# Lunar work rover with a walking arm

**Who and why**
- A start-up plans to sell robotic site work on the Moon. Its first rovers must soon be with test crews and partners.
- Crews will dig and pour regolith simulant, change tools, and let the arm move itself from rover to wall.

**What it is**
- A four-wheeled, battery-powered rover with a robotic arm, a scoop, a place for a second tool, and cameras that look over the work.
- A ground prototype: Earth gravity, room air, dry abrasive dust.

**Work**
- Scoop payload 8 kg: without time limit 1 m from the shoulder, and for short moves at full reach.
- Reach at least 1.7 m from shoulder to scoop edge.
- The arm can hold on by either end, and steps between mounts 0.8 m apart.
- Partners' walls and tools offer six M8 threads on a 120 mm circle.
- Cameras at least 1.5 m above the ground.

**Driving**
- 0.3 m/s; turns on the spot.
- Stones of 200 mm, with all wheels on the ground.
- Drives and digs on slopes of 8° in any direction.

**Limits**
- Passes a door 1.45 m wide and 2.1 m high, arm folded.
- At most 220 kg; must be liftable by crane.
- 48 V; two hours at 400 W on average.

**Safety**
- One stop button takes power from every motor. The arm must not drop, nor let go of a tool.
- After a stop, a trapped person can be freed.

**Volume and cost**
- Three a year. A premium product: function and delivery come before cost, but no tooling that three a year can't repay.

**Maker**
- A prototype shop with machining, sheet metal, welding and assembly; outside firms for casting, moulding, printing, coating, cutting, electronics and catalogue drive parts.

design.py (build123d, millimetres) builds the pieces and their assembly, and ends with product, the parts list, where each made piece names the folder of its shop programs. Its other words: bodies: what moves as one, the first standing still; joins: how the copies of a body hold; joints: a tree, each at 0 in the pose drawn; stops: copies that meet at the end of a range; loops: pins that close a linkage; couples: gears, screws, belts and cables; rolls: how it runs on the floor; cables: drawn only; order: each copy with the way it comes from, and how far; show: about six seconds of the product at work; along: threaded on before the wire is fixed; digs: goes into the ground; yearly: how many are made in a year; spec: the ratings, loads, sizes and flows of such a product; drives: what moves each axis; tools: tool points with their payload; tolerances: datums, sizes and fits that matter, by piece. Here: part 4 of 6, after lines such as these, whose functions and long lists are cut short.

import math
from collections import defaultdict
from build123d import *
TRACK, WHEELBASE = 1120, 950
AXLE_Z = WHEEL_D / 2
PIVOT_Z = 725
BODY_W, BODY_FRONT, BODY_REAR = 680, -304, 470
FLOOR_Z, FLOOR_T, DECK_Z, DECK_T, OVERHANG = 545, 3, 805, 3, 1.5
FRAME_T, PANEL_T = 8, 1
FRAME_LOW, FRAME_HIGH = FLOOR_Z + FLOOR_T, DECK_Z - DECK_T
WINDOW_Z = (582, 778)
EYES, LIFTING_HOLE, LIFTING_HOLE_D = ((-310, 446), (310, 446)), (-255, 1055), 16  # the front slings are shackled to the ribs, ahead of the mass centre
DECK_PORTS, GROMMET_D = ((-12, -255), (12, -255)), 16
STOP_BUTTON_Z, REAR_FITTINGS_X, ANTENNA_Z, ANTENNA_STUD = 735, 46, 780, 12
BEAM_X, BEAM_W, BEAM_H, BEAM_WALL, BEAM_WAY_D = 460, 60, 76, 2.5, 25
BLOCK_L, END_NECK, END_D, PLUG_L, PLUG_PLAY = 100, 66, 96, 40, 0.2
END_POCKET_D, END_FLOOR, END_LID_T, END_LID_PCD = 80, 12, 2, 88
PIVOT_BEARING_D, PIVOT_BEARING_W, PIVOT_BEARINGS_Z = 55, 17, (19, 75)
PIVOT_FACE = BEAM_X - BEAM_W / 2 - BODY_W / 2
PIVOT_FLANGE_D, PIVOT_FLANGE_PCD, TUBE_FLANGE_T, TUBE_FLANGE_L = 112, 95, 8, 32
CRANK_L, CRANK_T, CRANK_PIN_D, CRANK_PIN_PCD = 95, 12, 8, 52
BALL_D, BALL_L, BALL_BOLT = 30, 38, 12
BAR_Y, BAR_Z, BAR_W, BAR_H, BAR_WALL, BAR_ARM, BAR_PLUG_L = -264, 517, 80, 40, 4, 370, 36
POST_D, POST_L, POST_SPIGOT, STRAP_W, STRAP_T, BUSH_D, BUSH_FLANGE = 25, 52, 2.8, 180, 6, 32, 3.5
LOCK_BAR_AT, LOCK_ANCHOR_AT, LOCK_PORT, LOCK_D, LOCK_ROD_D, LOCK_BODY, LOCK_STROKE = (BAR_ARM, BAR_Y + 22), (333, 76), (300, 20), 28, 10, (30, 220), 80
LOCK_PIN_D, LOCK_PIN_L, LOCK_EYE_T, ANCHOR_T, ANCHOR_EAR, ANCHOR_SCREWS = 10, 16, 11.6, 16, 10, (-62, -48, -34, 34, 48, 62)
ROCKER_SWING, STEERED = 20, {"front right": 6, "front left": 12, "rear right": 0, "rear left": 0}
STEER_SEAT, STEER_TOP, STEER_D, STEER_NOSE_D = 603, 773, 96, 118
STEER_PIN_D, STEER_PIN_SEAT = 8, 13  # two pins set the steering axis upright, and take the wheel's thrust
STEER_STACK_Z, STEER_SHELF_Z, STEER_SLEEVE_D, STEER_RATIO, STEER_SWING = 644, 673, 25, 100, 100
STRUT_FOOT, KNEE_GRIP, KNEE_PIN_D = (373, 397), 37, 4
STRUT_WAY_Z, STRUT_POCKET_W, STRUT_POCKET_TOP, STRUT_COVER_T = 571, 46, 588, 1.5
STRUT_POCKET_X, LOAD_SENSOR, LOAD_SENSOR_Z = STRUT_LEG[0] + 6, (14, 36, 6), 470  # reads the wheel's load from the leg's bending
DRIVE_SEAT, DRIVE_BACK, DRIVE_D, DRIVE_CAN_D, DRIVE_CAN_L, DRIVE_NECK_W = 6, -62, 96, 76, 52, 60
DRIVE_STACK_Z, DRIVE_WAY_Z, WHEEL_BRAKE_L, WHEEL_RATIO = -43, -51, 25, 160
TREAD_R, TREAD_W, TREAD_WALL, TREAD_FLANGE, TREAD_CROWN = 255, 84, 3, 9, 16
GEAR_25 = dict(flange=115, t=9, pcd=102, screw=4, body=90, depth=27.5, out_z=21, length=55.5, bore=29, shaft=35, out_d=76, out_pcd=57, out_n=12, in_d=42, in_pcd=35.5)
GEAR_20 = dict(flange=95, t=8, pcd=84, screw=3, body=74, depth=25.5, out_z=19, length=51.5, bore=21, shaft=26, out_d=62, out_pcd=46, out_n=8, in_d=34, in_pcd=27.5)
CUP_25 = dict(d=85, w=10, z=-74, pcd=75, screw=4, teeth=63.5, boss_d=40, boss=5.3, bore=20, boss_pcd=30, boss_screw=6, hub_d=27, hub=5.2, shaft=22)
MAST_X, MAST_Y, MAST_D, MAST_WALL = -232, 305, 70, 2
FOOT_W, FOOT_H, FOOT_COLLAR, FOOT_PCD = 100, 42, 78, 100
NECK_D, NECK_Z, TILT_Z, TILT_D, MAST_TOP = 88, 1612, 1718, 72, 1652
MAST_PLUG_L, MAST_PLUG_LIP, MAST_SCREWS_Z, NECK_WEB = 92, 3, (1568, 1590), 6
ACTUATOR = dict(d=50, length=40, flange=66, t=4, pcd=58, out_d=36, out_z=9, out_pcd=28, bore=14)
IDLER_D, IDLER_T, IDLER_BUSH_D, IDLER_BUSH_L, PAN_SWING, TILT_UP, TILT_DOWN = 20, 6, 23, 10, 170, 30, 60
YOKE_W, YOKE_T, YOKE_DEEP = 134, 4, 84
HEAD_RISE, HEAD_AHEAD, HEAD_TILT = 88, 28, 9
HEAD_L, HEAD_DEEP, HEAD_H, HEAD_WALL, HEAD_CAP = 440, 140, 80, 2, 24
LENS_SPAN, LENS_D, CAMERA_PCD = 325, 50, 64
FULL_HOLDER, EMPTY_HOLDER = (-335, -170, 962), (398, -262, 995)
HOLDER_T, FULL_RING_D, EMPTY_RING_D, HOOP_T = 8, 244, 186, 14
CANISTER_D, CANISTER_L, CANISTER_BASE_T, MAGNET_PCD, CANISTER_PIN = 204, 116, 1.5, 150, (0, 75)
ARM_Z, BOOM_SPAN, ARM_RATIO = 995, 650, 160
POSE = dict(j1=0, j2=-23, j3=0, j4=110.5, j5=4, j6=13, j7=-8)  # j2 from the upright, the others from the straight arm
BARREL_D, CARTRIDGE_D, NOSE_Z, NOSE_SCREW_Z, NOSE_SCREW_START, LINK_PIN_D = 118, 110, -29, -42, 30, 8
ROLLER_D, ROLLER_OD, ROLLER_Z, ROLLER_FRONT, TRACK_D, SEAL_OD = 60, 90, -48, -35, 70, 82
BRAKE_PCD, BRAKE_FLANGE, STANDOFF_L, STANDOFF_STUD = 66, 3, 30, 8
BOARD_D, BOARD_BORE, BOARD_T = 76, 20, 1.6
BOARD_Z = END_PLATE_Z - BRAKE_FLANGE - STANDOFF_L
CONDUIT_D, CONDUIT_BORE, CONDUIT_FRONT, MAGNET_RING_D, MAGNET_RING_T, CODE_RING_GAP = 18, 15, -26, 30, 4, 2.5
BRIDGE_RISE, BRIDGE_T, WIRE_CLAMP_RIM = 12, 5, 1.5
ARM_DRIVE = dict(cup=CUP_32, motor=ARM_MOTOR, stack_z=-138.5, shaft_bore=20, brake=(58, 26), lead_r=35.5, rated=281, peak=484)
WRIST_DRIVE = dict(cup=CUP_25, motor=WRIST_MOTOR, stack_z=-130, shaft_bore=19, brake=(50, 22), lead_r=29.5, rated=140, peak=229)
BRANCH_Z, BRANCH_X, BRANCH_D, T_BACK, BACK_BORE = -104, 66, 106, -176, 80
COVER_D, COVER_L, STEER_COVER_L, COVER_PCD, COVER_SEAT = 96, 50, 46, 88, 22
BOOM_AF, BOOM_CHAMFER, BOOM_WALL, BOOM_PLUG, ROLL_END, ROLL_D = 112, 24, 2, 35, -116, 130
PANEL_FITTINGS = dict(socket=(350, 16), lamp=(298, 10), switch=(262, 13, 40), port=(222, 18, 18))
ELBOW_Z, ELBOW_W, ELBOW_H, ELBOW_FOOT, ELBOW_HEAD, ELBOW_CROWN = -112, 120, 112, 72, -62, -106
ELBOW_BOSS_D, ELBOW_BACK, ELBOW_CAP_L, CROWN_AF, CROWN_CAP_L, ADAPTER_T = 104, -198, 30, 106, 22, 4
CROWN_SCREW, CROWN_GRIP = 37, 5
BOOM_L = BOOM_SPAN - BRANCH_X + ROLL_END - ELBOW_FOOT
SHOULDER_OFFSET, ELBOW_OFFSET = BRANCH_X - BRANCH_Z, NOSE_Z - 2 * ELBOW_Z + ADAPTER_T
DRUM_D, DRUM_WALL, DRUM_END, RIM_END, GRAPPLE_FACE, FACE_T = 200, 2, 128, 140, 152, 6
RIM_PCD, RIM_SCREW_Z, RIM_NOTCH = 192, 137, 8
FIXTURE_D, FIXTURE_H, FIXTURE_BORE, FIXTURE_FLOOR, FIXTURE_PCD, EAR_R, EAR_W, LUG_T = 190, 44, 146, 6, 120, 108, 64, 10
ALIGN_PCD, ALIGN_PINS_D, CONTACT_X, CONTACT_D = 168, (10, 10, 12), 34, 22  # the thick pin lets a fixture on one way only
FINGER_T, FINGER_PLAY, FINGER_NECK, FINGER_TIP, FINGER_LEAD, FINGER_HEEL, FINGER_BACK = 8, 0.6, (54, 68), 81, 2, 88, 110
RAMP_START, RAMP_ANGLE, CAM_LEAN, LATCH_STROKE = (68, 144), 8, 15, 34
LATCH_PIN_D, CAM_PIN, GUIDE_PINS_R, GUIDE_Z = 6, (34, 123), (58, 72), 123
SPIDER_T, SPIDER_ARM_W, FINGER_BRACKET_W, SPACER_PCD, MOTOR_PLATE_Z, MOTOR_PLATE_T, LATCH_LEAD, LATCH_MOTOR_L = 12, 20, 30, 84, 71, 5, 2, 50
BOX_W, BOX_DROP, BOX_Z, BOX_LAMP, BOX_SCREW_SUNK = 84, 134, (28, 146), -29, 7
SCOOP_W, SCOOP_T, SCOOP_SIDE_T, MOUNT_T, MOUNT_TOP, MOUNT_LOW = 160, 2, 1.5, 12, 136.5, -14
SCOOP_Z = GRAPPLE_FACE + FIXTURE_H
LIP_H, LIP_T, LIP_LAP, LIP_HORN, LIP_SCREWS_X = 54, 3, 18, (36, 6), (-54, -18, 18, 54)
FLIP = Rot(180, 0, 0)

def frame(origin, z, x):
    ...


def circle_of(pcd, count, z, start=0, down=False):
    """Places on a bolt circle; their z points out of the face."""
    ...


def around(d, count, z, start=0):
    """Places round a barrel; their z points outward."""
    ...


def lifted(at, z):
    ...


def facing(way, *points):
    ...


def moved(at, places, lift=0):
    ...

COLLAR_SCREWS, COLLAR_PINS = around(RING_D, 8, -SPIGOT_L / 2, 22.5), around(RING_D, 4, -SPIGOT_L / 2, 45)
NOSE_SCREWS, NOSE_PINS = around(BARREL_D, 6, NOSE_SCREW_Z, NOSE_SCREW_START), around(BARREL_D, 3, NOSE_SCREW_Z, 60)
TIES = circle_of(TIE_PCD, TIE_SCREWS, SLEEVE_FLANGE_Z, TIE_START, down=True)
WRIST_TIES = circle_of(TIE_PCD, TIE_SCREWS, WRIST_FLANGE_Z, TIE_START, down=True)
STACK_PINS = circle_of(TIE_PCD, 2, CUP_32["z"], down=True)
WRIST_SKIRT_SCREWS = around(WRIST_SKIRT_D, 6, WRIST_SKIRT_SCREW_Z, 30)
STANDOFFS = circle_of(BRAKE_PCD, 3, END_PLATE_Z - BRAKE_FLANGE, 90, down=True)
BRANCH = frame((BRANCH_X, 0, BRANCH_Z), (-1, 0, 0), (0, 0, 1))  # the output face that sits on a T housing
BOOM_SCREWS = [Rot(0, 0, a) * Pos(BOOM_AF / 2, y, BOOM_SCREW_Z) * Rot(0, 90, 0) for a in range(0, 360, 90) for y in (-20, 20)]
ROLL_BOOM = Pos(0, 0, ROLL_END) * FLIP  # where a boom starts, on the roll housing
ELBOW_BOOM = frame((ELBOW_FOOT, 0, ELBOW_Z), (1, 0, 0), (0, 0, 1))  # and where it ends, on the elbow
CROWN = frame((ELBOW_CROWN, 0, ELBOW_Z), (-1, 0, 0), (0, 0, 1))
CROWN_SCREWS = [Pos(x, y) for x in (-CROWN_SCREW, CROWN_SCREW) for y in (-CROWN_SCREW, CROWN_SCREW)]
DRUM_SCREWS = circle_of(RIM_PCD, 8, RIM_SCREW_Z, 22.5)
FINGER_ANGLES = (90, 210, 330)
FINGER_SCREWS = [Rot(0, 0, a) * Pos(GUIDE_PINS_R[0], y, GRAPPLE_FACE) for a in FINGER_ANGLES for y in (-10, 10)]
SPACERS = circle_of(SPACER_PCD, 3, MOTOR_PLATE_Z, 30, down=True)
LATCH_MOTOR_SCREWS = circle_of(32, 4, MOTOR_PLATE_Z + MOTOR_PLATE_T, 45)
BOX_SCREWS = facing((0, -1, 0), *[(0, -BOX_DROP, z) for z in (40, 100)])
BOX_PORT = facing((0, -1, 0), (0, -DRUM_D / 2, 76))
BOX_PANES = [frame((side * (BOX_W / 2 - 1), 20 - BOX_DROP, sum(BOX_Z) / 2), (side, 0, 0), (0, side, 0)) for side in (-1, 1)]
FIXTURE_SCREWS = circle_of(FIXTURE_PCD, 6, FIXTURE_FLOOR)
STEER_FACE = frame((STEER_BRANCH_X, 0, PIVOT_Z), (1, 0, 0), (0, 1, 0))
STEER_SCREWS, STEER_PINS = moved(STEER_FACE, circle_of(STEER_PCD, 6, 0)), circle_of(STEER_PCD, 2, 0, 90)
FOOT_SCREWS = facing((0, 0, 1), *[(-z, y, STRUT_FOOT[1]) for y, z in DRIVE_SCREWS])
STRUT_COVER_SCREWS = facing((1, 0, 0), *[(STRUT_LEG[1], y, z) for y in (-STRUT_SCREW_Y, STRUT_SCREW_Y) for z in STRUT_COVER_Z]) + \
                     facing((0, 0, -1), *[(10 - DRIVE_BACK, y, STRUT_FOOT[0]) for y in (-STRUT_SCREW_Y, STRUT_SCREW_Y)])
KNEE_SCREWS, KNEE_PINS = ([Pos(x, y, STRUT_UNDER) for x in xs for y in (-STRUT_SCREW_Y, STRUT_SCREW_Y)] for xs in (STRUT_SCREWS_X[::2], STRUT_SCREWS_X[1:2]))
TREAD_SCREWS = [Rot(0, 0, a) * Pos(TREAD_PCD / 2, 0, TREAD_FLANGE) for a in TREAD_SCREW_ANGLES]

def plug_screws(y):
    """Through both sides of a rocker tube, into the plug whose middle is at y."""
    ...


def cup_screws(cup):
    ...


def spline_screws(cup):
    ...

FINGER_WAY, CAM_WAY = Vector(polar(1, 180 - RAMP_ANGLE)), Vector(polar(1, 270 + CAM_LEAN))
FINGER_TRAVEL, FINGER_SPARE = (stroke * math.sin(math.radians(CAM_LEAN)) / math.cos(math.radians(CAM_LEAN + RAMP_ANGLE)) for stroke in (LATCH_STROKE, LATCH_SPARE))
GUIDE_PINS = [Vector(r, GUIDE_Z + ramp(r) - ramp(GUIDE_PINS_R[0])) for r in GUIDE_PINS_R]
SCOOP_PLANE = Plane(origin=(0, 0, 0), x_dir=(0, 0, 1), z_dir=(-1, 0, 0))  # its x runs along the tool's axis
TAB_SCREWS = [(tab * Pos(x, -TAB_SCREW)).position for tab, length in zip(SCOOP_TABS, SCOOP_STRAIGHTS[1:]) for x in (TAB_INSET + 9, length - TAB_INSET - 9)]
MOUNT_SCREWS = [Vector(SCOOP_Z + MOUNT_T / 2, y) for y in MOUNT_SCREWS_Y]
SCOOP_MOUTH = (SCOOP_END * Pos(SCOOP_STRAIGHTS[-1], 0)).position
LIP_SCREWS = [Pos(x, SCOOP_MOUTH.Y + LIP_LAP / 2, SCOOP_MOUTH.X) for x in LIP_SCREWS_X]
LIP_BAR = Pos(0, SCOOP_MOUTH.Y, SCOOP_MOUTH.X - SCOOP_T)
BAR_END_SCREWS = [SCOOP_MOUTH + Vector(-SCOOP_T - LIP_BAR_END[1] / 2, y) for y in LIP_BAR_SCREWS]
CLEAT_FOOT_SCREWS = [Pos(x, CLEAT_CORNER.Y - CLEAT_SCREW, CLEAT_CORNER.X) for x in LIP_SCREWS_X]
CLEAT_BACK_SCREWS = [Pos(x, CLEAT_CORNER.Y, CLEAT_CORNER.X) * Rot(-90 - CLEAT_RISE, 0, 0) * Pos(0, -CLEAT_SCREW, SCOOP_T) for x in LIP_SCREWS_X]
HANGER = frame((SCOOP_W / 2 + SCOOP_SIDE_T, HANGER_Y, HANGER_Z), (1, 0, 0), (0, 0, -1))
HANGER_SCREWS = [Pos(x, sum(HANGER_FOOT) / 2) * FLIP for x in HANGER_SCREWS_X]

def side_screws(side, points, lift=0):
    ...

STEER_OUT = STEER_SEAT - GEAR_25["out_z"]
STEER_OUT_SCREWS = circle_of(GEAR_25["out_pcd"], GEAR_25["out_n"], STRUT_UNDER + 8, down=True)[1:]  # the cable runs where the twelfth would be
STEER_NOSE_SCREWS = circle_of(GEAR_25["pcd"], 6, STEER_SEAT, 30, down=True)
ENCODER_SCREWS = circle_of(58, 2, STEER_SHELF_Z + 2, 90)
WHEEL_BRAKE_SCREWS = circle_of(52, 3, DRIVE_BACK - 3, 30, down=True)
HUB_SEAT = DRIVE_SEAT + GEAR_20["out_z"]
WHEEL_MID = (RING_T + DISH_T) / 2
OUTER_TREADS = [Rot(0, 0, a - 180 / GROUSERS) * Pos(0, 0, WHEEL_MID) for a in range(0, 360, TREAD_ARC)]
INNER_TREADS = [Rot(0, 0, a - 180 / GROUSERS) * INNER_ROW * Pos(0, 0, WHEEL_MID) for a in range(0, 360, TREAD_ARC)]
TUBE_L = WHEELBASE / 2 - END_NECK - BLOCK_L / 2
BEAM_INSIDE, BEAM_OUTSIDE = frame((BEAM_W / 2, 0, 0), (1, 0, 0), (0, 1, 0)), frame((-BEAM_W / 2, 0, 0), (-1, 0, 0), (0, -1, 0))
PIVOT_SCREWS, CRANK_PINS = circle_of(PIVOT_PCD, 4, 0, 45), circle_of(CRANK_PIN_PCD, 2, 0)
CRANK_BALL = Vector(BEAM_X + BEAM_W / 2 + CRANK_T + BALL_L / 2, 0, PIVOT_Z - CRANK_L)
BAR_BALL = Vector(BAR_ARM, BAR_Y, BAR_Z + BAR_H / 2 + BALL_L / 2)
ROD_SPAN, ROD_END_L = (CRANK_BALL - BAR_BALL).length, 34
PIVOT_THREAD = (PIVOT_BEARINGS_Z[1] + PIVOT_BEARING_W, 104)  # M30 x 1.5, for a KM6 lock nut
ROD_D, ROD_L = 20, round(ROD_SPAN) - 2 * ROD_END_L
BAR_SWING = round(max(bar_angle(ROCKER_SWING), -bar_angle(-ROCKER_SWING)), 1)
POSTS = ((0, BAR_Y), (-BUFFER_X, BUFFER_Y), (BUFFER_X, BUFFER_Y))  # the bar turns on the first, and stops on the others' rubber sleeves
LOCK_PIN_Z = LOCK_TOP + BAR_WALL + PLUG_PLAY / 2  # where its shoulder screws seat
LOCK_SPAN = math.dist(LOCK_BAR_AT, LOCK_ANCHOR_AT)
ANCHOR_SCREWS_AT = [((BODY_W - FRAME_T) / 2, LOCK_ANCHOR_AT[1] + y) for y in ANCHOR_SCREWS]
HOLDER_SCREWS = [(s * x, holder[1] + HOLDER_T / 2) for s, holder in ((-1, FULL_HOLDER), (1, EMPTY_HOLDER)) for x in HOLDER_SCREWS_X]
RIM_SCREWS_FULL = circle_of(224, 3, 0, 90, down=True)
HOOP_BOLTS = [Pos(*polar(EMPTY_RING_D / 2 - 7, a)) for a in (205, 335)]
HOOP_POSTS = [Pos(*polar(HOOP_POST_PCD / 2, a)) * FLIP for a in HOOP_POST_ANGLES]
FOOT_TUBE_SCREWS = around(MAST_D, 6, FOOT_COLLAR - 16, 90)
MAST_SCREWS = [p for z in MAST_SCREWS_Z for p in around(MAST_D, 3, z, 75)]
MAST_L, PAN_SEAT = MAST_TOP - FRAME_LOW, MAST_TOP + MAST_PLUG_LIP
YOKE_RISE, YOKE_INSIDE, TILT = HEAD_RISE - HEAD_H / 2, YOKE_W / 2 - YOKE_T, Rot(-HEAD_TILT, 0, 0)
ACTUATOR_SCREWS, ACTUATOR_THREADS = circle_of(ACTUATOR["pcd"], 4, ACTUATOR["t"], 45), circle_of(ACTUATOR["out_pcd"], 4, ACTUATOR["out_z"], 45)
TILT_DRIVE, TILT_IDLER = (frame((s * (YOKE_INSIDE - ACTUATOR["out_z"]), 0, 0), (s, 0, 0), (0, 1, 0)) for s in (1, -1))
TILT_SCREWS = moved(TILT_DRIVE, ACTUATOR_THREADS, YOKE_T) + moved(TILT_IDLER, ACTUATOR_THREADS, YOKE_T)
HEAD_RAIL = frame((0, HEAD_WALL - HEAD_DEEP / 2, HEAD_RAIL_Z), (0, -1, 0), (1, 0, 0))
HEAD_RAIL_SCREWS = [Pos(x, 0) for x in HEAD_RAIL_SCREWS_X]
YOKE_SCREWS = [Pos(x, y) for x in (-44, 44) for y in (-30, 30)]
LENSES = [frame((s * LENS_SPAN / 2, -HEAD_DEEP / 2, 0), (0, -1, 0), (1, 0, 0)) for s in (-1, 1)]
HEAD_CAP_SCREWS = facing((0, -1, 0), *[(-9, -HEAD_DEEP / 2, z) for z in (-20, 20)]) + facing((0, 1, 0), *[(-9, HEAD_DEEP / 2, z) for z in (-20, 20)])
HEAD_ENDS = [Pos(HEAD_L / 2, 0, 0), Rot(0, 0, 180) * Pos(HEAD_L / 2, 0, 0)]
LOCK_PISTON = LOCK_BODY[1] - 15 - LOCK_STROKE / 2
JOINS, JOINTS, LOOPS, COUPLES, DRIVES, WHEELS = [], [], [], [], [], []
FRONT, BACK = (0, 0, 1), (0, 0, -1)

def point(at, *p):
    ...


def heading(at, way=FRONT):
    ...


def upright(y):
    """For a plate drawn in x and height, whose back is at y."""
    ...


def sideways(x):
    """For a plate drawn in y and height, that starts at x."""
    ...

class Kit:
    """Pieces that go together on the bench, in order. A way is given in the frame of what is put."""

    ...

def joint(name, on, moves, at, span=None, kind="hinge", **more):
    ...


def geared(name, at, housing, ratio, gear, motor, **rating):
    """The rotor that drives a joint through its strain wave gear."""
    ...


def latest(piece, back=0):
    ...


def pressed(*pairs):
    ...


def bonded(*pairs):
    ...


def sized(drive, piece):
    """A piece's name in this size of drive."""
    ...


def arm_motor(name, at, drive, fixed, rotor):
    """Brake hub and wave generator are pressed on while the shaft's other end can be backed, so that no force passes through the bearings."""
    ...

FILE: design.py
def arm_joint(name, at, out, drive, housing, fixed, turning, span, rides=False):
    """A cartridge in its housing. rides: the housing is on the moving link, and the output on the one before."""
    motor, generator, driven_by = arm_motor(name, at, drive, fixed, f"{name} rotor")
    cartridge = Kit(f"{name} cartridge", fixed)
    case = cartridge.put(sized(drive, "Gear case"), at)
    cartridge.unit(lifted(at, ROLLER_Z), FRONT, 30, ("Output bearing outer ring", fixed), ("Output bearing inner ring", turning))
    ring = cartridge.put("Seal ring", at, FRONT, 30)
    cartridge.put("Joint lip seal", lifted(at, ROLLER_FRONT + 2), FRONT, 30, press=ring)
    cartridge.put("Felt ring", lifted(at, ROLLER_FRONT + 6.5), FRONT, 30, glue=ring)
    if drive is WRIST_DRIVE:
        cartridge.screws("Cap screw M5x25", at, WRIST_TIES)
    flange = cartridge.put(sized(drive, "Output flange"), out, FRONT, 50, turning)
    cartridge.put(sized(drive, "Clamp ring"), out, BACK, 70, turning)
    cup = cartridge.put(sized(drive, "Flexspline"), out, BACK, 70, turning)
    cartridge.screws("Cap screw M8x30" if drive is ARM_DRIVE else "Cap screw M6x25", out, cup_screws(drive["cup"]), body=turning)
    if drive is ARM_DRIVE:
        for pin in moved(at, STACK_PINS, -10):
            cartridge.put("Hardened pin 5x30", pin, FRONT, 15, press=case)
        cartridge.put("Circular spline", at, BACK, 30)
        cartridge.add(motor, at, BACK, 30)
        cartridge.screws("Cap screw M5x70", at, TIES)
    else:
        cartridge.put("Wrist circular spline", at, BACK, 30)
        cartridge.screws("Cap screw M4x20", at, spline_screws(CUP_25))
        cartridge.add(motor, at, BACK, 30)
        cartridge.screws("Sunk screw M3x8", at, WRIST_SKIRT_SCREWS)
    conduit = cartridge.put("Cable sleeve", out, FRONT, 200, turning, glue=flange)
    board = cartridge.put("Driver board", lifted(at, BOARD_Z) * FLIP, FRONT, 20)
    cartridge.screws("Cap screw M3x6", at, STANDOFFS[:1], STANDOFF_L + BOARD_T)
    cartridge.put("Sleeve bush", lifted(at, BOARD_Z - BOARD_T - 0.7), BACK, 20, glue=board)
    cartridge.put("Output encoder ring", lifted(at, BOARD_Z - BOARD_T - 2 - MAGNET_RING_T), BACK, 20, turning, clamp=conduit)
    over_board = lifted(at, BOARD_Z - BOARD_T) * FLIP
    bridge = cartridge.put("Harness bridge", over_board, FRONT, 20)
    cartridge.screws("Cap screw M3x25", at, STANDOFFS[1:], STANDOFF_L + BOARD_T + BRIDGE_RISE + BRIDGE_T)
    cartridge.put("Wire clamp", lifted(over_board, BRIDGE_RISE + BRIDGE_T), FRONT, 10, press=bridge)
    cartridge.put("Wire clamp", lifted(at, CONDUIT_FRONT), FRONT, 40, turning, press=conduit)

    unit = Kit(name, fixed)
    barrel = unit.put(housing, at)
    unit.add(cartridge, at, FRONT, 170)
    unit.pins("Pull dowel 8x12", at, NOSE_PINS, barrel, case)
    unit.screws("Sunk screw M5x12", at, NOSE_SCREWS)
    if housing == "T housing":
        cover(unit, "Joint cover", lifted(at, T_BACK) * FLIP, COVER_PCD)
    elif housing == "Elbow housing":
        elbow_caps(unit, at, "Dark elbow cap", "Dark crown cap")
    joint(name, *((turning, fixed) if rides else (fixed, turning)), at, span)
    geared(name, at, fixed, ARM_RATIO if rides else -ARM_RATIO, [generator, cup], driven_by, rated=drive["rated"], peak=drive["peak"], speed=15, brake=True)
    return unit


def cover(kit, piece, at, pcd):
    kit.put(piece, at, FRONT, 50)
    kit.screws("Cap screw M3x30", at, circle_of(pcd, 4, COVER_SEAT, 45))


def elbow_caps(kit, at, side, crown):
    back = lifted(at, ELBOW_BACK) * FLIP
    kit.put(side, back, FRONT, 30)
    kit.screws("Cap screw M3x20", back, circle_of(COVER_PCD, 4, 14, 45))
    kit.put("Crown neck", at, (-1, 0, 0), 20, glue=latest("Elbow housing"))
    kit.put(crown, at * CROWN, FRONT, 30)
    kit.screws("Tapping screw 2.9x13", at * CROWN, CROWN_SCREWS, CROWN_GRIP, sunk=CROWN_CAP_L)


def grapple(name, at, body):
    """Returns the kit, and how far the latch's pieces stand aside when the latch is open."""
    latch, opened, stroke = f"{name} latch", {}, heading(at, (0, 0, -LATCH_STROKE))
    claw = Kit(f"{name} claw", latch)
    spider = claw.put("Latch spider", at)
    joint(latch, body, latch, lifted(at, CAM_PIN[1]) * FLIP, [0, LATCH_STROKE], "slide")
    for k, angle in enumerate(FINGER_ANGLES, 1):
        radial, finger = at * Rot(0, 0, angle), f"{name} finger {k}"
        plane = radial * upright(0)
        copy = claw.put("Latch finger", lifted(plane, -FINGER_T / 2), (1, 0, 0), 40, finger)
        pin = claw.put("Hardened pin 6x20", plane * Pos(*CAM_PIN, -SPIDER_ARM_W / 2), FRONT, 22, press=spider)
        bracket = claw.put("Finger bracket", radial, (1, 0, 0), 45, body)
        for guide in GUIDE_PINS:
            claw.put("Hardened pin 6x30", plane * Pos(guide.X, guide.Y, -FINGER_BRACKET_W / 2), FRONT, 32, body, press=bracket)
        joint(finger, body, finger, plane * Plane(GUIDE_PINS[0], z_dir=FINGER_WAY).location, [0, round(FINGER_TRAVEL + 0.1, 1)], "slide")
        LOOPS.append({"between": [finger, latch], "type": "slot", "at": point(plane, *CAM_PIN), "axis": heading(plane), "along": heading(plane, tuple(CAM_WAY))})
        opened |= {copy: heading(plane, tuple(FINGER_WAY * FINGER_TRAVEL)), pin: stroke}
    nut = claw.put("Lead nut", lifted(at, CAM_PIN[1] - SPIDER_T / 2), BACK, 30, glue=spider)
    opened |= {spider: stroke, nut: stroke}
    front = Kit(f"{name} grapple's face", body)
    face = front.put("Grapple face", at)
    for p, d in zip(moved(at, circle_of(ALIGN_PCD, 3, GRAPPLE_FACE, 30)), ALIGN_PINS_D):
        front.put(f"Locating pin {d}", p, FRONT, 20, glue=face)
    front.put("Contact plug", at * Pos(CONTACT_X, 0, GRAPPLE_FACE - FACE_T) * FLIP, FRONT, 60, glue=face)
    kit = Kit(f"{name} grapple", body)
    kit.add(claw)
    kit.add(front, at, FRONT, 70, aside=opened)
    kit.screws("Sunk screw M4x16", at, FINGER_SCREWS)
    for p in moved(at, SPACERS, -MOTOR_PLATE_T):
        kit.put("Spacer", p * FLIP, BACK, 90)

    motor = Kit(f"{name} latch drive", body)
    motor.put("Latch motor plate", at)
    case, spindle = motor.unit(lifted(at, MOTOR_PLATE_Z), BACK, 60, ("Latch motor", body), ("Lead screw", f"{latch} screw"))
    motor.screws("Sunk screw M3x10", at, LATCH_MOTOR_SCREWS)
    motor.put("Ethernet switch", lifted(at, MOTOR_PLATE_Z - LATCH_MOTOR_L), BACK, 20, glue=case)
    kit.add(motor, at, BACK, 80)
    kit.screws("Cap screw M5x80", at, SPACERS)
    joint(f"{latch} screw", body, f"{latch} screw", lifted(at, MOTOR_PLATE_Z))
    COUPLES.append({"follows": f"{latch} screw", "drive": latch, "ratio": 360 / LATCH_LEAD, "between": [spindle, nut], "unit": True})
    DRIVES.append({"joint": latch, "by": [case, spindle], "rated": 1000, "peak": 1500, "speed": 2})
    kit.put("Grapple shell", at, BACK, 135)
    kit.screws("Cap screw M4x16", at, DRUM_SCREWS, sunk=GRAPPLE_FACE - RIM_SCREW_Z)
    kit.put("Grommet", at * BOX_PORT[0], FRONT, 10)

    box = Kit(f"{name} camera box", body)
    shell = box.put("Camera box", at)
    box.put("Grapple camera", at * Pos(0, 17 - BOX_DROP, BOX_Z[1]), FRONT, 40, glue=shell)
    for pane in moved(at, BOX_PANES):
        box.put("Box window", pane, FRONT, 20, glue=shell)
        box.put("Status lamp", pane * Pos(0, BOX_LAMP, 1), FRONT, 30, glue=shell)
    kit.add(box, at, (0, -1, 0), 40)
    kit.screws("Cap screw M3x30", at, BOX_SCREWS, -BOX_SCREW_SUNK, sunk=BOX_SCREW_SUNK)
    return kit, opened


def fixture(kit, at, piece, insert="Blanking plug"):
    """Tools without electrics have a plug in place of the contacts."""
    part = Kit(f"{kit.name} fixture", kit.body)
    part.put(insert, at * Pos(-CONTACT_X, 0, FIXTURE_FLOOR), FRONT, 50, glue=part.put("Fixture", at))
    kit.add(part, at, FRONT, 30)
    kit.screws(piece, at, FIXTURE_SCREWS)


LATCHED = Pos(0, 0, SCOOP_Z) * Rot(0, 180, 0)  # a fixture, seen from the grapple that holds it
ROOT = Pos(0, BODY_FRONT - SCOOP_Z, ARM_Z)
SHOULDER = ROOT * Rot(0, POSE["j1"], 0)
TURRET = SHOULDER * Pos(-SHOULDER_OFFSET, BRANCH_Z, 0) * Rot(POSE["j2"], 0, 0)
UPPER_ARM = TURRET * Rot(0, 0, POSE["j3"])
FOREARM = UPPER_ARM * Pos(ELBOW_OFFSET, 0, BOOM_SPAN) * Rot(POSE["j4"], 0, 0)
WRIST = FOREARM * Pos(0, 0, BOOM_SPAN) * Rot(0, 0, POSE["j5"])
HAND = WRIST * Pos(-SHOULDER_OFFSET, 0, 0) * Rot(POSE["j6"], 0, 0)
J1 = SHOULDER * frame((0, 0, 0), (0, 1, 0), (-1, 0, 0))
J2 = TURRET * frame((-BRANCH_Z, 0, 0), (1, 0, 0), (0, 0, 1))
J3 = UPPER_ARM * frame((0, 0, BRANCH_X), (0, 0, -1), (1, 0, 0))
J4 = UPPER_ARM * frame((-ELBOW_Z, 0, BOOM_SPAN), (1, 0, 0), (0, 0, -1))
OTHER_ELBOW = FOREARM * frame((ELBOW_Z, 0, 0), (-1, 0, 0), (0, 0, 1))
J5 = FOREARM * Pos(0, 0, BOOM_SPAN - BRANCH_X)
J6 = WRIST * frame((BRANCH_Z, 0, 0), (-1, 0, 0), (0, 0, -1))
J7 = HAND * Pos(0, 0, -BRANCH_Z)
BASE_GRAPPLE, TOOL = ROOT * frame((0, 0, 0), (0, 1, 0), (-1, 0, 0)), J7 * Rot(0, 0, POSE["j7"])


def swing(limit, now):
    return [-limit - now, limit - now]


def lined_boom(piece, at, body, *more):
    """A boom with felt behind its openings; more: a filter, the distance across its faces, their count and first angle."""
    kit = Kit(piece.lower(), body)
    tube = kit.put(piece, at)
    for felt, across, count, start in (("Vent filter", BOOM_AF, 2, 0), *more):
        for face in around(across - 2 * BOOM_WALL, count, BOOM_L / 2, start):
            kit.put(felt, at * face * Rot(0, 0, 90) * FLIP, (0, 1, 0), BOOM_L, glue=tube)
    return kit, tube


def build_arm():
    arm = Kit("arm", "body")

    def collar(out, body, flange, spigot):
        arm.pins("Pull dowel 8x16", out, COLLAR_PINS, flange, spigot, body=body)
        arm.screws("Sunk screw M5x16", out, COLLAR_SCREWS, body=body)

    def boom_end(at, body, tube, housing):
        bonded((tube, latest(housing)))
        arm.screws("Button screw M4x8", at, BOOM_SCREWS, body=body)

    arm.add(arm_joint("base roll", J1, BASE_GRAPPLE, ARM_DRIVE, "T housing", "shoulder", "body", swing(180, POSE["j1"]), rides=True))
    kit, base_fingers = grapple("base", BASE_GRAPPLE, "body")
    arm.add(kit, J1, FRONT, 20)
    collar(BASE_GRAPPLE, "body", latest("Output flange"), latest("Grapple shell"))
    arm.add(arm_joint("shoulder", J2, J1 * BRANCH, ARM_DRIVE, "T housing", "turret", "shoulder", swing(120, POSE["j2"] - 90), rides=True), J2, BACK, 20)
    collar(J1 * BRANCH, "shoulder", latest("Output flange"), latest("T housing", 1))
    arm.add(arm_joint("upper roll", J3, J2 * BRANCH, ARM_DRIVE, "Roll housing", "upper arm", "turret", swing(180, -POSE["j3"]), rides=True), J3, BACK, 20)
    collar(J2 * BRANCH, "turret", latest("Output flange"), latest("T housing"))

    at = J3 * ROLL_BOOM
    boom, tube = lined_boom("Upper boom", at, "upper arm", ("Corner filter", (BOOM_AF - BOOM_CHAMFER) * math.sqrt(2), 4, 45))
    for piece, (z, *_) in zip(("Service socket", "Arm lamp", "Brake release switch", "Service port"), PANEL_FITTINGS.values()):
        boom.put(piece, at * upright(-BOOM_AF / 2) * Pos(0, z), FRONT, 30, snap=tube)
    boom.put("Release converter", at * upright(BOOM_AF / 2 - BOOM_WALL) * Pos(0, PANEL_FITTINGS["switch"][0]), (0, 1, 0), BOOM_L / 2, glue=tube)
    arm.add(boom, at, FRONT, 90)
    boom_end(at, "upper arm", tube, "Roll housing")
    out = lifted(OTHER_ELBOW, NOSE_Z + ADAPTER_T) * FLIP
    arm.add(arm_joint("elbow", J4, out, ARM_DRIVE, "Elbow housing", "upper arm", "forearm", swing(150, POSE["j4"])), at, FRONT, 45)
    boom_end(J4 * ELBOW_BOOM, "upper arm", tube, "Elbow housing")

    elbow = Kit("forearm's elbow", "forearm")
    housing = elbow.put("Elbow housing", OTHER_ELBOW)
    adapter = elbow.put("Elbow adapter", OTHER_ELBOW, FRONT, 40)
    elbow.pins("Pull dowel 8x12", OTHER_ELBOW, NOSE_PINS, housing, adapter)
    elbow.screws("Sunk screw M5x12", OTHER_ELBOW, NOSE_SCREWS)
    elbow_caps(elbow, OTHER_ELBOW, "Elbow cap", "Crown cap")
    arm.add(elbow, J4, FRONT, 20)
    collar(out, "forearm", latest("Output flange"), adapter)
    boom, tube = lined_boom("Boom", J5 * ROLL_BOOM, "forearm")
    arm.add(boom, J5 * ROLL_BOOM, BACK, 45)
    boom_end(OTHER_ELBOW * ELBOW_BOOM, "forearm", tube, "Elbow housing")
    arm.add(arm_joint("forearm roll", J5, J6 * BRANCH, WRIST_DRIVE, "Roll housing", "forearm", "wrist", swing(180, POSE["j5"])), J5, FRONT, 90)
    boom_end(J5 * ROLL_BOOM, "forearm", tube, "Roll housing")
    arm.add(arm_joint("wrist", J6, J7 * BRANCH, ARM_DRIVE, "T housing", "wrist", "hand", swing(120, -POSE["j6"])), J5, FRONT, 20)
    collar(J6 * BRANCH, "wrist", latest("Wrist output flange"), latest("T housing"))
    arm.add(arm_joint("tool roll", J7, TOOL, WRIST_DRIVE, "T housing", "hand", "tool", swing(180, POSE["j7"])), J6, FRONT, 20)
    collar(J7 * BRANCH, "hand", latest("Output flange"), latest("T housing"))
    kit, tool_fingers = grapple("tool", TOOL, "tool")
    arm.add(kit, J7, FRONT, 20)
    collar(TOOL, "tool", latest("Wrist output flange"), latest("Grapple shell"))
    return arm, base_fingers, tool_fingers


def build_scoop():
    mount = Kit("scoop's mount", "tool")
    mount.put("Scoop mount", lifted(TOOL, SCOOP_Z))
    mount.put("Scoop cleat", TOOL, FRONT, 20)
    mount.screws("Button screw M4x10", TOOL, CLEAT_FOOT_SCREWS, SCOOP_T)
    scoop = Kit("scoop", "tool")
    scoop.put("Scoop back", TOOL)
    scoop.put("Lip bar", TOOL * LIP_BAR, (0, -1, 0), 50)
    scoop.put("Scoop lip", TOOL * Pos(0, SCOOP_MOUTH.Y + LIP_LAP, SCOOP_MOUTH.X), FRONT, 20)
    scoop.screws("Button screw M4x10", TOOL, LIP_SCREWS, LIP_T)
    scoop.add(mount, TOOL, (0, -1, 0), 160)
    scoop.screws("Button screw M4x10", TOOL, CLEAT_BACK_SCREWS)
    scoop.screws("Lock nut M4", TOOL, [p * FLIP for p in CLEAT_BACK_SCREWS], 2 * SCOOP_T)
    far = Kit("scoop's far side", "tool")
    far.put("Hanger side", TOOL * Pos(SCOOP_W / 2 + SCOOP_SIDE_T, 0, 0) * SCOOP_PLANE.location)
    far.put("Scoop hanger", TOOL * HANGER, FRONT, 20)
    far.screws("Button screw M4x8", TOOL * HANGER, HANGER_SCREWS, SCOOP_SIDE_T)
    scoop.add(far, TOOL, (1, 0, 0), 20)
    scoop.put("Scoop side", TOOL * Pos(-SCOOP_W / 2, 0, 0) * SCOOP_PLANE.location, FRONT, 20)
    for side in (1, -1):
        scoop.screws("Button screw M5x12", TOOL, side_screws(side, MOUNT_SCREWS + BAR_END_SCREWS, SCOOP_SIDE_T))
        scoop.screws("Button screw M3x8", TOOL, side_screws(side, TAB_SCREWS, SCOOP_SIDE_T))
        scoop.screws("Lock nut M3", TOOL, [p * FLIP for p in side_screws(side, TAB_SCREWS, -SCOOP_T)])
    fixture(scoop, TOOL * LATCHED, "Sunk screw M8x16")
    return scoop


# ---------------------------------------------------------------- corners
def reducer(kit, size, at, fixed, turning, rotor, angle=0):
    return kit.unit(at, FRONT, 60, (f"{size} reducer housing", fixed), (f"{size} reducer output", turning, angle), (f"{size} reducer input", rotor))


def wheel_drive(name, at, strut):
    wheel, rotor = f"{name} wheel", f"{name} wheel rotor"
    gear = Kit(f"{wheel} gear", rotor)
    _, output, generator = reducer(gear, "Wheel", lifted(at, DRIVE_SEAT), strut, wheel, rotor)
    shaft = gear.put("Drive shaft", at, BACK, 20)
    magnets = gear.put("Wheel rotor", lifted(at, DRIVE_STACK_Z), BACK, 70, glue=shaft)
    gear.screws("Cap screw M3x25", at, circle_of(GEAR_20["in_pcd"], 3, DRIVE_STACK_Z - 3, down=True))

    drive = Kit(f"{wheel} drive", strut)
    housing = drive.put("Drive housing", at)
    stator = drive.put("Wheel stator", lifted(at, DRIVE_STACK_Z), FRONT, 60, glue=housing)
    drive.add(gear, at, FRONT, 110)
    drive.screws("Cap screw M3x16", at, circle_of(GEAR_20["pcd"], 6, DRIVE_SEAT + GEAR_20["t"], 30))
    back = lifted(at, DRIVE_BACK) * Rot(0, 0, 30) * FLIP
    brake, brake_hub = drive.unit(back, FRONT, 40, ("Wheel brake", strut), ("Wheel brake hub", rotor))
    drive.screws("Cap screw M3x8", at, WHEEL_BRAKE_SCREWS)
    encoder, disc = drive.unit(lifted(back, WHEEL_BRAKE_L), FRONT, 20, ("Wheel encoder", strut), ("Wheel encoder disc", rotor))
    bonded((brake_hub, shaft), (disc, shaft), (encoder, brake))
    cover(drive, "Drive cover", lifted(at, DRIVE_BACK) * FLIP, DRIVE_CAN_D - 8)

    hub = Kit(f"{wheel} hub", wheel)
    boss = hub.put("Wheel hub", at)
    hub.put("Wheel lip seal", lifted(at, HUB_SEAT - 1) * FLIP, FRONT, 30, press=boss)
    hub.put("Wheel felt", lifted(at, HUB_SEAT - 7), BACK, 30, glue=boss)
    drive.add(hub, at, FRONT, 30)
    drive.screws("Cap screw M4x12", at, circle_of(GEAR_20["out_pcd"], GEAR_20["out_n"], HUB_SEAT + 7), body=wheel)
    joint(wheel, strut, wheel, at)
    geared(wheel, at, strut, -WHEEL_RATIO, [generator, output], [stator, magnets], rated=40, peak=92, speed=78, brake=True)
    return drive


def build_wheel(name, at):
    wheel = Kit(f"{name} wheel", f"{name} wheel")
    wheel.put("Centre ring", lifted(at, -WHEEL_MID))
    wheel.put("Wheel dish", at, FRONT, 30)
    treads = []
    for segment in moved(at, OUTER_TREADS + INNER_TREADS):
        treads.append(wheel.put("Tread segment", segment, FRONT, 30))
        wheel.screws("Flanged screw M5x16", segment, TREAD_SCREWS, sunk=TREAD_W)
    WHEELS.append([wheel.body, *treads])
    return wheel


AXLE = frame((0, 0, AXLE_Z), (-1, 0, 0), (0, -1, 0))  # a wheel drive, seen from its steering unit


def steered(name, at):
    return STEERED[name], at * Rot(0, 0, STEERED[name])


def build_corner(name, at, rocker):
    steering, strut = f"{name} steering", f"{name} strut"
    rotor, (angle, turned_to) = f"{steering} rotor", steered(name, at)
    gear = Kit(f"{steering} gear", rotor)
    _, output, generator = reducer(gear, "Steering", lifted(at, STEER_SEAT) * FLIP, rocker, strut, rotor, -angle)
    hub = gear.put("Steering rotor hub", at, FRONT, 20)
    gear.screws("Cap screw M3x8", at, circle_of(GEAR_25["in_pcd"], 3, STEER_OUT + 3 + GEAR_25["length"]))
    magnets = gear.put("Steering rotor", lifted(at, STEER_STACK_Z), FRONT, 30, glue=hub)

    leg = Kit(strut, strut)
    shank = leg.put("Strut leg", turned_to)
    for pin in moved(turned_to, KNEE_PINS, -10):
        leg.put("Dowel pin 4x16", pin, FRONT, 20, press=shank)
    leg.put("Wheel load sensor", turned_to * sideways(STRUT_POCKET_X) * Pos(0, LOAD_SENSOR_Z), FRONT, 40, glue=shank)
    bracket = leg.put("Strut head", turned_to, FRONT, 20)
    leg.screws("Cap screw M5x50", turned_to, KNEE_SCREWS, KNEE_GRIP, sunk=12)
    sleeve = leg.put("Steering sleeve", at, FRONT, 50, glue=bracket)
    leg.put("Steering felt", lifted(at, STEER_OUT), FRONT, 130, glue=bracket)

    corner = Kit(f"{name} corner", rocker)
    housing = corner.put("Steering housing", at)
    corner.pins("Hardened pin 8x24", at * STEER_FACE, moved(Pos(), STEER_PINS, -STEER_PIN_SEAT), housing)
    stator = corner.put("Steering stator", lifted(at, STEER_STACK_Z), BACK, 70, glue=housing)
    corner.put("Steering bush", lifted(at, STEER_SHELF_Z - 5), FRONT, 110, press=housing)
    corner.add(gear, at, BACK, 70)
    corner.screws("Cap screw M4x20", at, STEER_NOSE_SCREWS, GEAR_25["t"])
    corner.add(leg, at, BACK, 115)
    corner.screws("Cap screw M4x20", turned_to, STEER_OUT_SCREWS, body=strut, sunk=10)
    _, ring = corner.unit(lifted(at, STEER_SHELF_Z) * Rot(0, 0, 90), FRONT, 110, ("Steering encoder", rocker), ("Steering encoder ring", strut))
    JOINS.append([ring, sleeve, "clamp"])
    corner.screws("Cap screw M3x6", at, ENCODER_SCREWS)
    cover(corner, "Steering cover", lifted(at, STEER_TOP), COVER_PCD)
    joint(steering, rocker, strut, lifted(at, STEER_SEAT), swing(STEER_SWING, angle))
    geared(steering, lifted(at, STEER_SEAT), rocker, -STEER_RATIO, [generator, output], [stator, magnets], rated=67, peak=157, speed=30)
    corner.add(wheel_drive(name, turned_to * AXLE, strut), at, BACK, 30)
    corner.screws("Cap screw M6x35", turned_to, FOOT_SCREWS, body=strut)
    corner.put("Strut cover", turned_to, (1, 0, 0), 30, strut)
    corner.screws("Button screw M3x8", turned_to, STRUT_COVER_SCREWS, STRUT_COVER_T, strut)
    return corner


# ---------------------------------------------------------------- rockers and differential
SIDES = {"right": -1, "left": 1}
INBOARD = {"right": Pos(), "left": Rot(0, 0, 180)}
BEAMS = {side: Pos(sign * BEAM_X, 0, PIVOT_Z) * INBOARD[side] for side, sign in SIDES.items()}
CORNERS = {f"{end} {side}": (side, Pos(sign * TRACK / 2, y, 0) * INBOARD[side])
           for side, sign in SIDES.items() for end, y in (("front", -WHEELBASE / 2), ("rear", WHEELBASE / 2))}


def build_rocker(rover, side):
    rocker, beam = f"{side} rocker", BEAMS[side]
    at = beam * BEAM_INSIDE
    pivot = Kit(f"{side} pivot", "body")
    housing = pivot.put("Pivot housing", at)
    backs = lifted(at, PIVOT_BEARINGS_Z[0] + PIVOT_BEARING_W) * FLIP, lifted(at, PIVOT_BEARINGS_Z[1])  # back to back; the nut sets their preload
    rings = [pivot.unit(back, FRONT, 50, ("Pivot bearing outer ring", "body"), ("Pivot bearing inner ring", rocker)) for back in backs]
    pivot.put("Pivot lip seal", lifted(at, 13), BACK, 20, press=housing)
    shaft = pivot.put("Pivot shaft", at, BACK, 110, rocker)
    pivot.put("Shaft nut", lifted(at, PIVOT_THREAD[0]), FRONT, 40, rocker)
    pressed((rings[0][0], housing), (rings[0][1], shaft))
    rover.add(pivot, at, BACK, 40)
    bonded((rings[1][0], housing))
    rover.screws("Cap screw M6x25", at, circle_of(PIVOT_FLANGE_PCD, 6, PIVOT_FACE - 10, down=True))

    kit = Kit(rocker, rocker)
    block = kit.put("Rocker block", beam)
    for pin in moved(beam * BEAM_OUTSIDE, CRANK_PINS, -12):
        kit.put("Hardened pin 8x24", pin, FRONT, 20, press=block)
    ends = [beam * turn * Pos(0, WHEELBASE / 2, 0) for turn in (Pos(), FLIP)]
    for end in ends:
        tube = end * Pos(0, -END_NECK - TUBE_L / 2, 0)
        kit.put("Rocker end", end, (0, 1, 0), 50, glue=kit.put("Rocker tube", tube, (0, 1, 0), 50, glue=block))
        kit.screws("Button screw M5x12", tube, plug_screws((TUBE_L - PLUG_L) / 2) + plug_screws((PLUG_L - TUBE_L) / 2))
    joint(rocker, "body", rocker, Pos(beam.position) * sideways(0), [-ROCKER_SWING, ROCKER_SWING])
    for name, (owner, place) in CORNERS.items():
        if owner == side:
            kit.add(build_corner(name, place, rocker), place, (-1, 0, 0), 20)
            kit.screws("Cap screw M6x25", place, STEER_SCREWS, END_FLOOR)
    for end in ends:
        kit.put("Rocker lid", end * BEAM_INSIDE, FRONT, 10)
        kit.screws("Button screw M3x8", end * BEAM_INSIDE, circle_of(END_LID_PCD, 3, END_LID_T))
    rover.add(kit, at, BACK, 200)
    rover.put("Crank", beam * BEAM_OUTSIDE, FRONT, 20, rocker)
    rover.screws("Cap screw M8x80", beam * BEAM_OUTSIDE, PIVOT_SCREWS, CRANK_T, rocker)

def build_differential(rover):
    at, bar = Pos(0, BAR_Y, BAR_Z), Kit("differential bar", "differential bar")
    tube = bar.put("Differential bar", at)
    for face in (Pos(), FLIP):
        bar.put("Bar bush", lifted(at * face, BAR_H / 2), FRONT, 20, press=tube)
    for sign in SIDES.values():
        bar.put("Bar plug", at * Pos(sign * BAR_ARM, 0, 0), (sign, 0, 0), 50, glue=tube)
    rover.add(bar, at, BACK, 60)
    strap = Pos(0, 0, FLOOR_Z - POST_L - STRAP_T)
    rover.put("Differential strap", strap, BACK, 20)
    rover.screws("Cap screw M8x20", strap, [Pos(*p) * FLIP for p in POSTS])
    joint("differential", "body", bar.body, at, [-BAR_SWING, BAR_SWING])
    for side, sign in SIDES.items():
        crank, tip = (Vector(sign * ball.X, ball.Y, ball.Z) for ball in (CRANK_BALL, BAR_BALL))
        along = (tip - crank).normalized()
        rod = Kit(f"{side} rod", f"{side} rod")
        rod.put("Differential rod", Plane((crank + tip) / 2, z_dir=along).location)
        for centre, way, pin, body in ((crank, along, Vector(sign, 0, 0), f"{side} rocker"), (tip, -along, Vector(0, 0, 1), bar.body)):
            eye = frame(centre, pin - way * pin.dot(way), way)
            end = Kit(f"{side} rod's end at the {body}", rod.body)
            end.step([end.copy("Rod end", eye), end.copy("Rod end ball", Plane(centre, z_dir=pin).location, body)], eye, FRONT, 0)
            end.put("Thin nut M12", eye * Pos(ROD_SPAN / 2 - ROD_L / 2, 0, 0) * Rot(0, -90, 0), BACK, 35)
            rod.add(end, eye, (-1, 0, 0), 25)
        rover.add(rod, Pos(), (sign, 0, 0), 30)
        rover.screws("Cap screw M12x50", Pos(), facing((sign, 0, 0), crank), BALL_L / 2, f"{side} rocker")
        rover.screws("Cap screw M12x65", Pos(tip), [Pos()], BALL_L / 2, bar.body)
        joint(rod.body, f"{side} rocker", rod.body, Plane(crank, z_dir=along).location, [-25, 25], "ball")
        LOOPS.append({"between": [rod.body, bar.body], "type": "ball", "at": list(tip), "axis": [0, 0, 1]})


LOCK = frame((*LOCK_ANCHOR_AT, LOCK_PIN_Z - LOCK_PIN_L + LOCK_EYE_T / 2 + 0.1), (0, 0, 1), Vector(LOCK_BAR_AT) - Vector(LOCK_ANCHOR_AT))


def build_lock(rover):
    rover.put("Grommet", Pos(*LOCK_PORT, FLOOR_Z) * FLIP, FRONT, 10)
    rover.put("Lock anchor", sideways(LOCK_ANCHOR_AT[0] - ANCHOR_T / 2), (0, -1, 0), 20)
    rover.screws("Cap screw M4x25", Pos(0, 0, FLOOR_Z - ANCHOR_EAR), [Pos(*p) * FLIP for p in ANCHOR_SCREWS_AT])
    pair = rover.unit(LOCK, BACK, 30, ("Lock cylinder", "lock cylinder"), ("Lock rod", "lock rod"))
    for at, body in ((LOCK_ANCHOR_AT, "body"), (LOCK_BAR_AT, "differential bar")):
        rover.put("Shoulder screw", Pos(*at, LOCK_PIN_Z) * FLIP, FRONT, 35, body)
    pivot = Pos(0, BAR_Y, 0)
    ends = [(pivot * Rot(0, 0, s * BAR_SWING) * pivot.inverse() * Pos(*LOCK_BAR_AT)).position for s in (1, -1)]
    joint("lock cylinder", "body", "lock cylinder", LOCK, [-1, 1])
    joint("differential lock", "lock cylinder", "lock rod", LOCK * sideways(LOCK_PISTON), [round(math.dist(tuple(p)[:2], LOCK_ANCHOR_AT) - LOCK_SPAN, 1) for p in ends], "slide", holds_by=pair)
    LOOPS.append({"between": ["lock rod", "differential bar"], "at": point(LOCK, LOCK_SPAN, 0), "axis": [0, 0, 1]})


# ---------------------------------------------------------------- body
MAST = Pos(MAST_X, MAST_Y, 0)
YOKE = lifted(MAST, TILT_Z) * TILT
HEAD = YOKE * Pos(0, -HEAD_AHEAD, HEAD_RISE)
STOP_BUTTON = frame((0, BODY_REAR, STOP_BUTTON_Z), (0, 1, 0), (1, 0, 0))


def framed(name, piece, at, inside, panels):
    """A frame with its panels bonded to the inside."""
    kit = Kit(name, "body")
    plate = kit.put(piece, at)
    for panel, span in panels:
        kit.put(panel, at * Pos(sum(span) / 2, sum(WINDOW_Z) / 2, FRAME_T if inside > 0 else -PANEL_T), (0, 0, inside), 10, glue=plate)
    return kit


def build_deck():
    deck, under = Kit("deck", "body"), Pos(0, 0, FRAME_HIGH)
    deck.put("Deck", under)
    for port in DECK_PORTS:
        deck.put("Grommet", Pos(*port, DECK_Z), FRONT, 10)
    for eye in EYES:
        deck.put("Eye bolt", Pos(*eye, DECK_Z), FRONT, 20)
        deck.screws("Lock nut M8", under, [Pos(*eye) * FLIP])
    full, empty = (upright(y + HOLDER_T) for _, y, _ in (FULL_HOLDER, EMPTY_HOLDER))
    holder = deck.put("Full holder", full, (0, 1, 0), 20)
    ring = full * Pos(FULL_HOLDER[0], FULL_HOLDER[2])
    magnets = [deck.put("Holder magnet", p, FRONT, 20, glue=holder) for p in moved(ring, circle_of(MAGNET_PCD, 3, 0, 30))]
    deck.put("Hardened pin 6x12", ring * Pos(*CANISTER_PIN), FRONT, 20, press=holder)
    deck.put("Holder rim", lifted(ring, HOLDER_T), FRONT, 20)
    deck.screws("Cap screw M4x16", ring, RIM_SCREWS_FULL)
    deck.put("Empty holder", empty, (0, 1, 0), 20)
    hoop = empty * Pos(EMPTY_HOLDER[0], EMPTY_HOLDER[2])
    rack = Kit("hoop", "body")
    seat = rack.put("Holder hoop", lifted(hoop, HOLDER_T))
    for p in moved(lifted(hoop, HOLDER_T), HOOP_POSTS):
        rack.put("Holder post", p, FRONT, 20, glue=seat)
    deck.add(rack, hoop, FRONT, 50)
    deck.screws("Cap screw M5x30", hoop, HOOP_BOLTS, HOLDER_T + HOOP_T)
    deck.screws("Lock nut M5", hoop, [p * FLIP for p in HOOP_BOLTS])
    deck.screws("Cap screw M5x16", under, [Pos(*p) * FLIP for p in HOLDER_SCREWS])
    deck.put("Mast foot", lifted(MAST, DECK_Z), FRONT, 20)
    deck.screws("Cap screw M8x20", MAST * under, circle_of(FOOT_PCD, 4, 0, 45, down=True))
    return deck, lifted(ring, HOLDER_T), magnets


def mast_axis(kit, name, at, on, moves, span, angle=0):
    case, output = kit.unit(at, FRONT, 55, ("Mast actuator case", on), ("Mast actuator output", moves, angle))
    joint(name, on, moves, at, span)
    DRIVES.append({"joint": name, "by": [case, output], "rated": 5, "peak": 11, "speed": 60})


def build_mast(rover):
    rover.put("Mast tube", lifted(MAST, FRAME_LOW), FRONT, 350)
    rover.screws("Set screw M6x8", lifted(MAST, DECK_Z), FOOT_TUBE_SCREWS, 8)
    rover.put("Mast plug", MAST, FRONT, 100)
    rover.screws("Button screw M3x6", MAST, MAST_SCREWS)
    pan, axis = lifted(MAST, PAN_SEAT), lifted(MAST, TILT_Z)
    mast_axis(rover, "mast pan", pan, "body", "mast neck", [-PAN_SWING, PAN_SWING])
    rover.screws("Button screw M3x12", pan, ACTUATOR_SCREWS)
    neck = rover.put("Mast neck", lifted(MAST, NECK_Z), FRONT, 60, "mast neck")
    rover.screws("Cap screw M3x12", pan, ACTUATOR_THREADS, NECK_WEB, "mast neck")
    mast_axis(rover, "mast tilt", axis * TILT_DRIVE, "mast neck", "camera head", [HEAD_TILT - TILT_UP, HEAD_TILT + TILT_DOWN], -HEAD_TILT)
    rover.screws("Tapping screw 2.9x13", axis * TILT_DRIVE, ACTUATOR_SCREWS, body="mast neck")
    rover.put("Idler bush", axis * lifted(TILT_IDLER, ACTUATOR["out_z"] - IDLER_T - 0.3 - IDLER_BUSH_L), FRONT, 25, "mast neck", glue=neck)
    rover.put("Tilt idler", YOKE * TILT_IDLER, FRONT, 25, "camera head")
    head, at = Kit("camera head", "camera head"), HEAD
    head.put("Camera head", at)
    head.put("Head rail", at * HEAD_RAIL * FLIP, (1, 0, 0), 340)
    head.screws("Button screw M3x8", at * HEAD_RAIL, HEAD_RAIL_SCREWS, HEAD_WALL)
    for lens in LENSES:
        copy = head.copy("Mast camera", at * lens)
        head.steps.append({"put": [copy], "path": [[20 * v for v in heading(at, (0, 1, 0))], [math.copysign(100, lens.position.X), 0, 0]]})
        head.screws("Button screw M3x8", at * lens, circle_of(CAMERA_PCD, 4, 0, 45))
    for end in moved(at, HEAD_ENDS):
        head.put("Head cap", end, (1, 0, 0), 30)
        head.screws("Tapping screw 4.2x13", end, HEAD_CAP_SCREWS)
    head.put("Head yoke", YOKE, BACK, 20)
    head.screws("Tapping screw 4.2x13", lifted(YOKE, YOKE_RISE - YOKE_T), [p * FLIP for p in YOKE_SCREWS])
    rover.add(head, at, FRONT, 100)
    rover.screws("Button screw M3x10", YOKE, TILT_SCREWS, body="camera head")
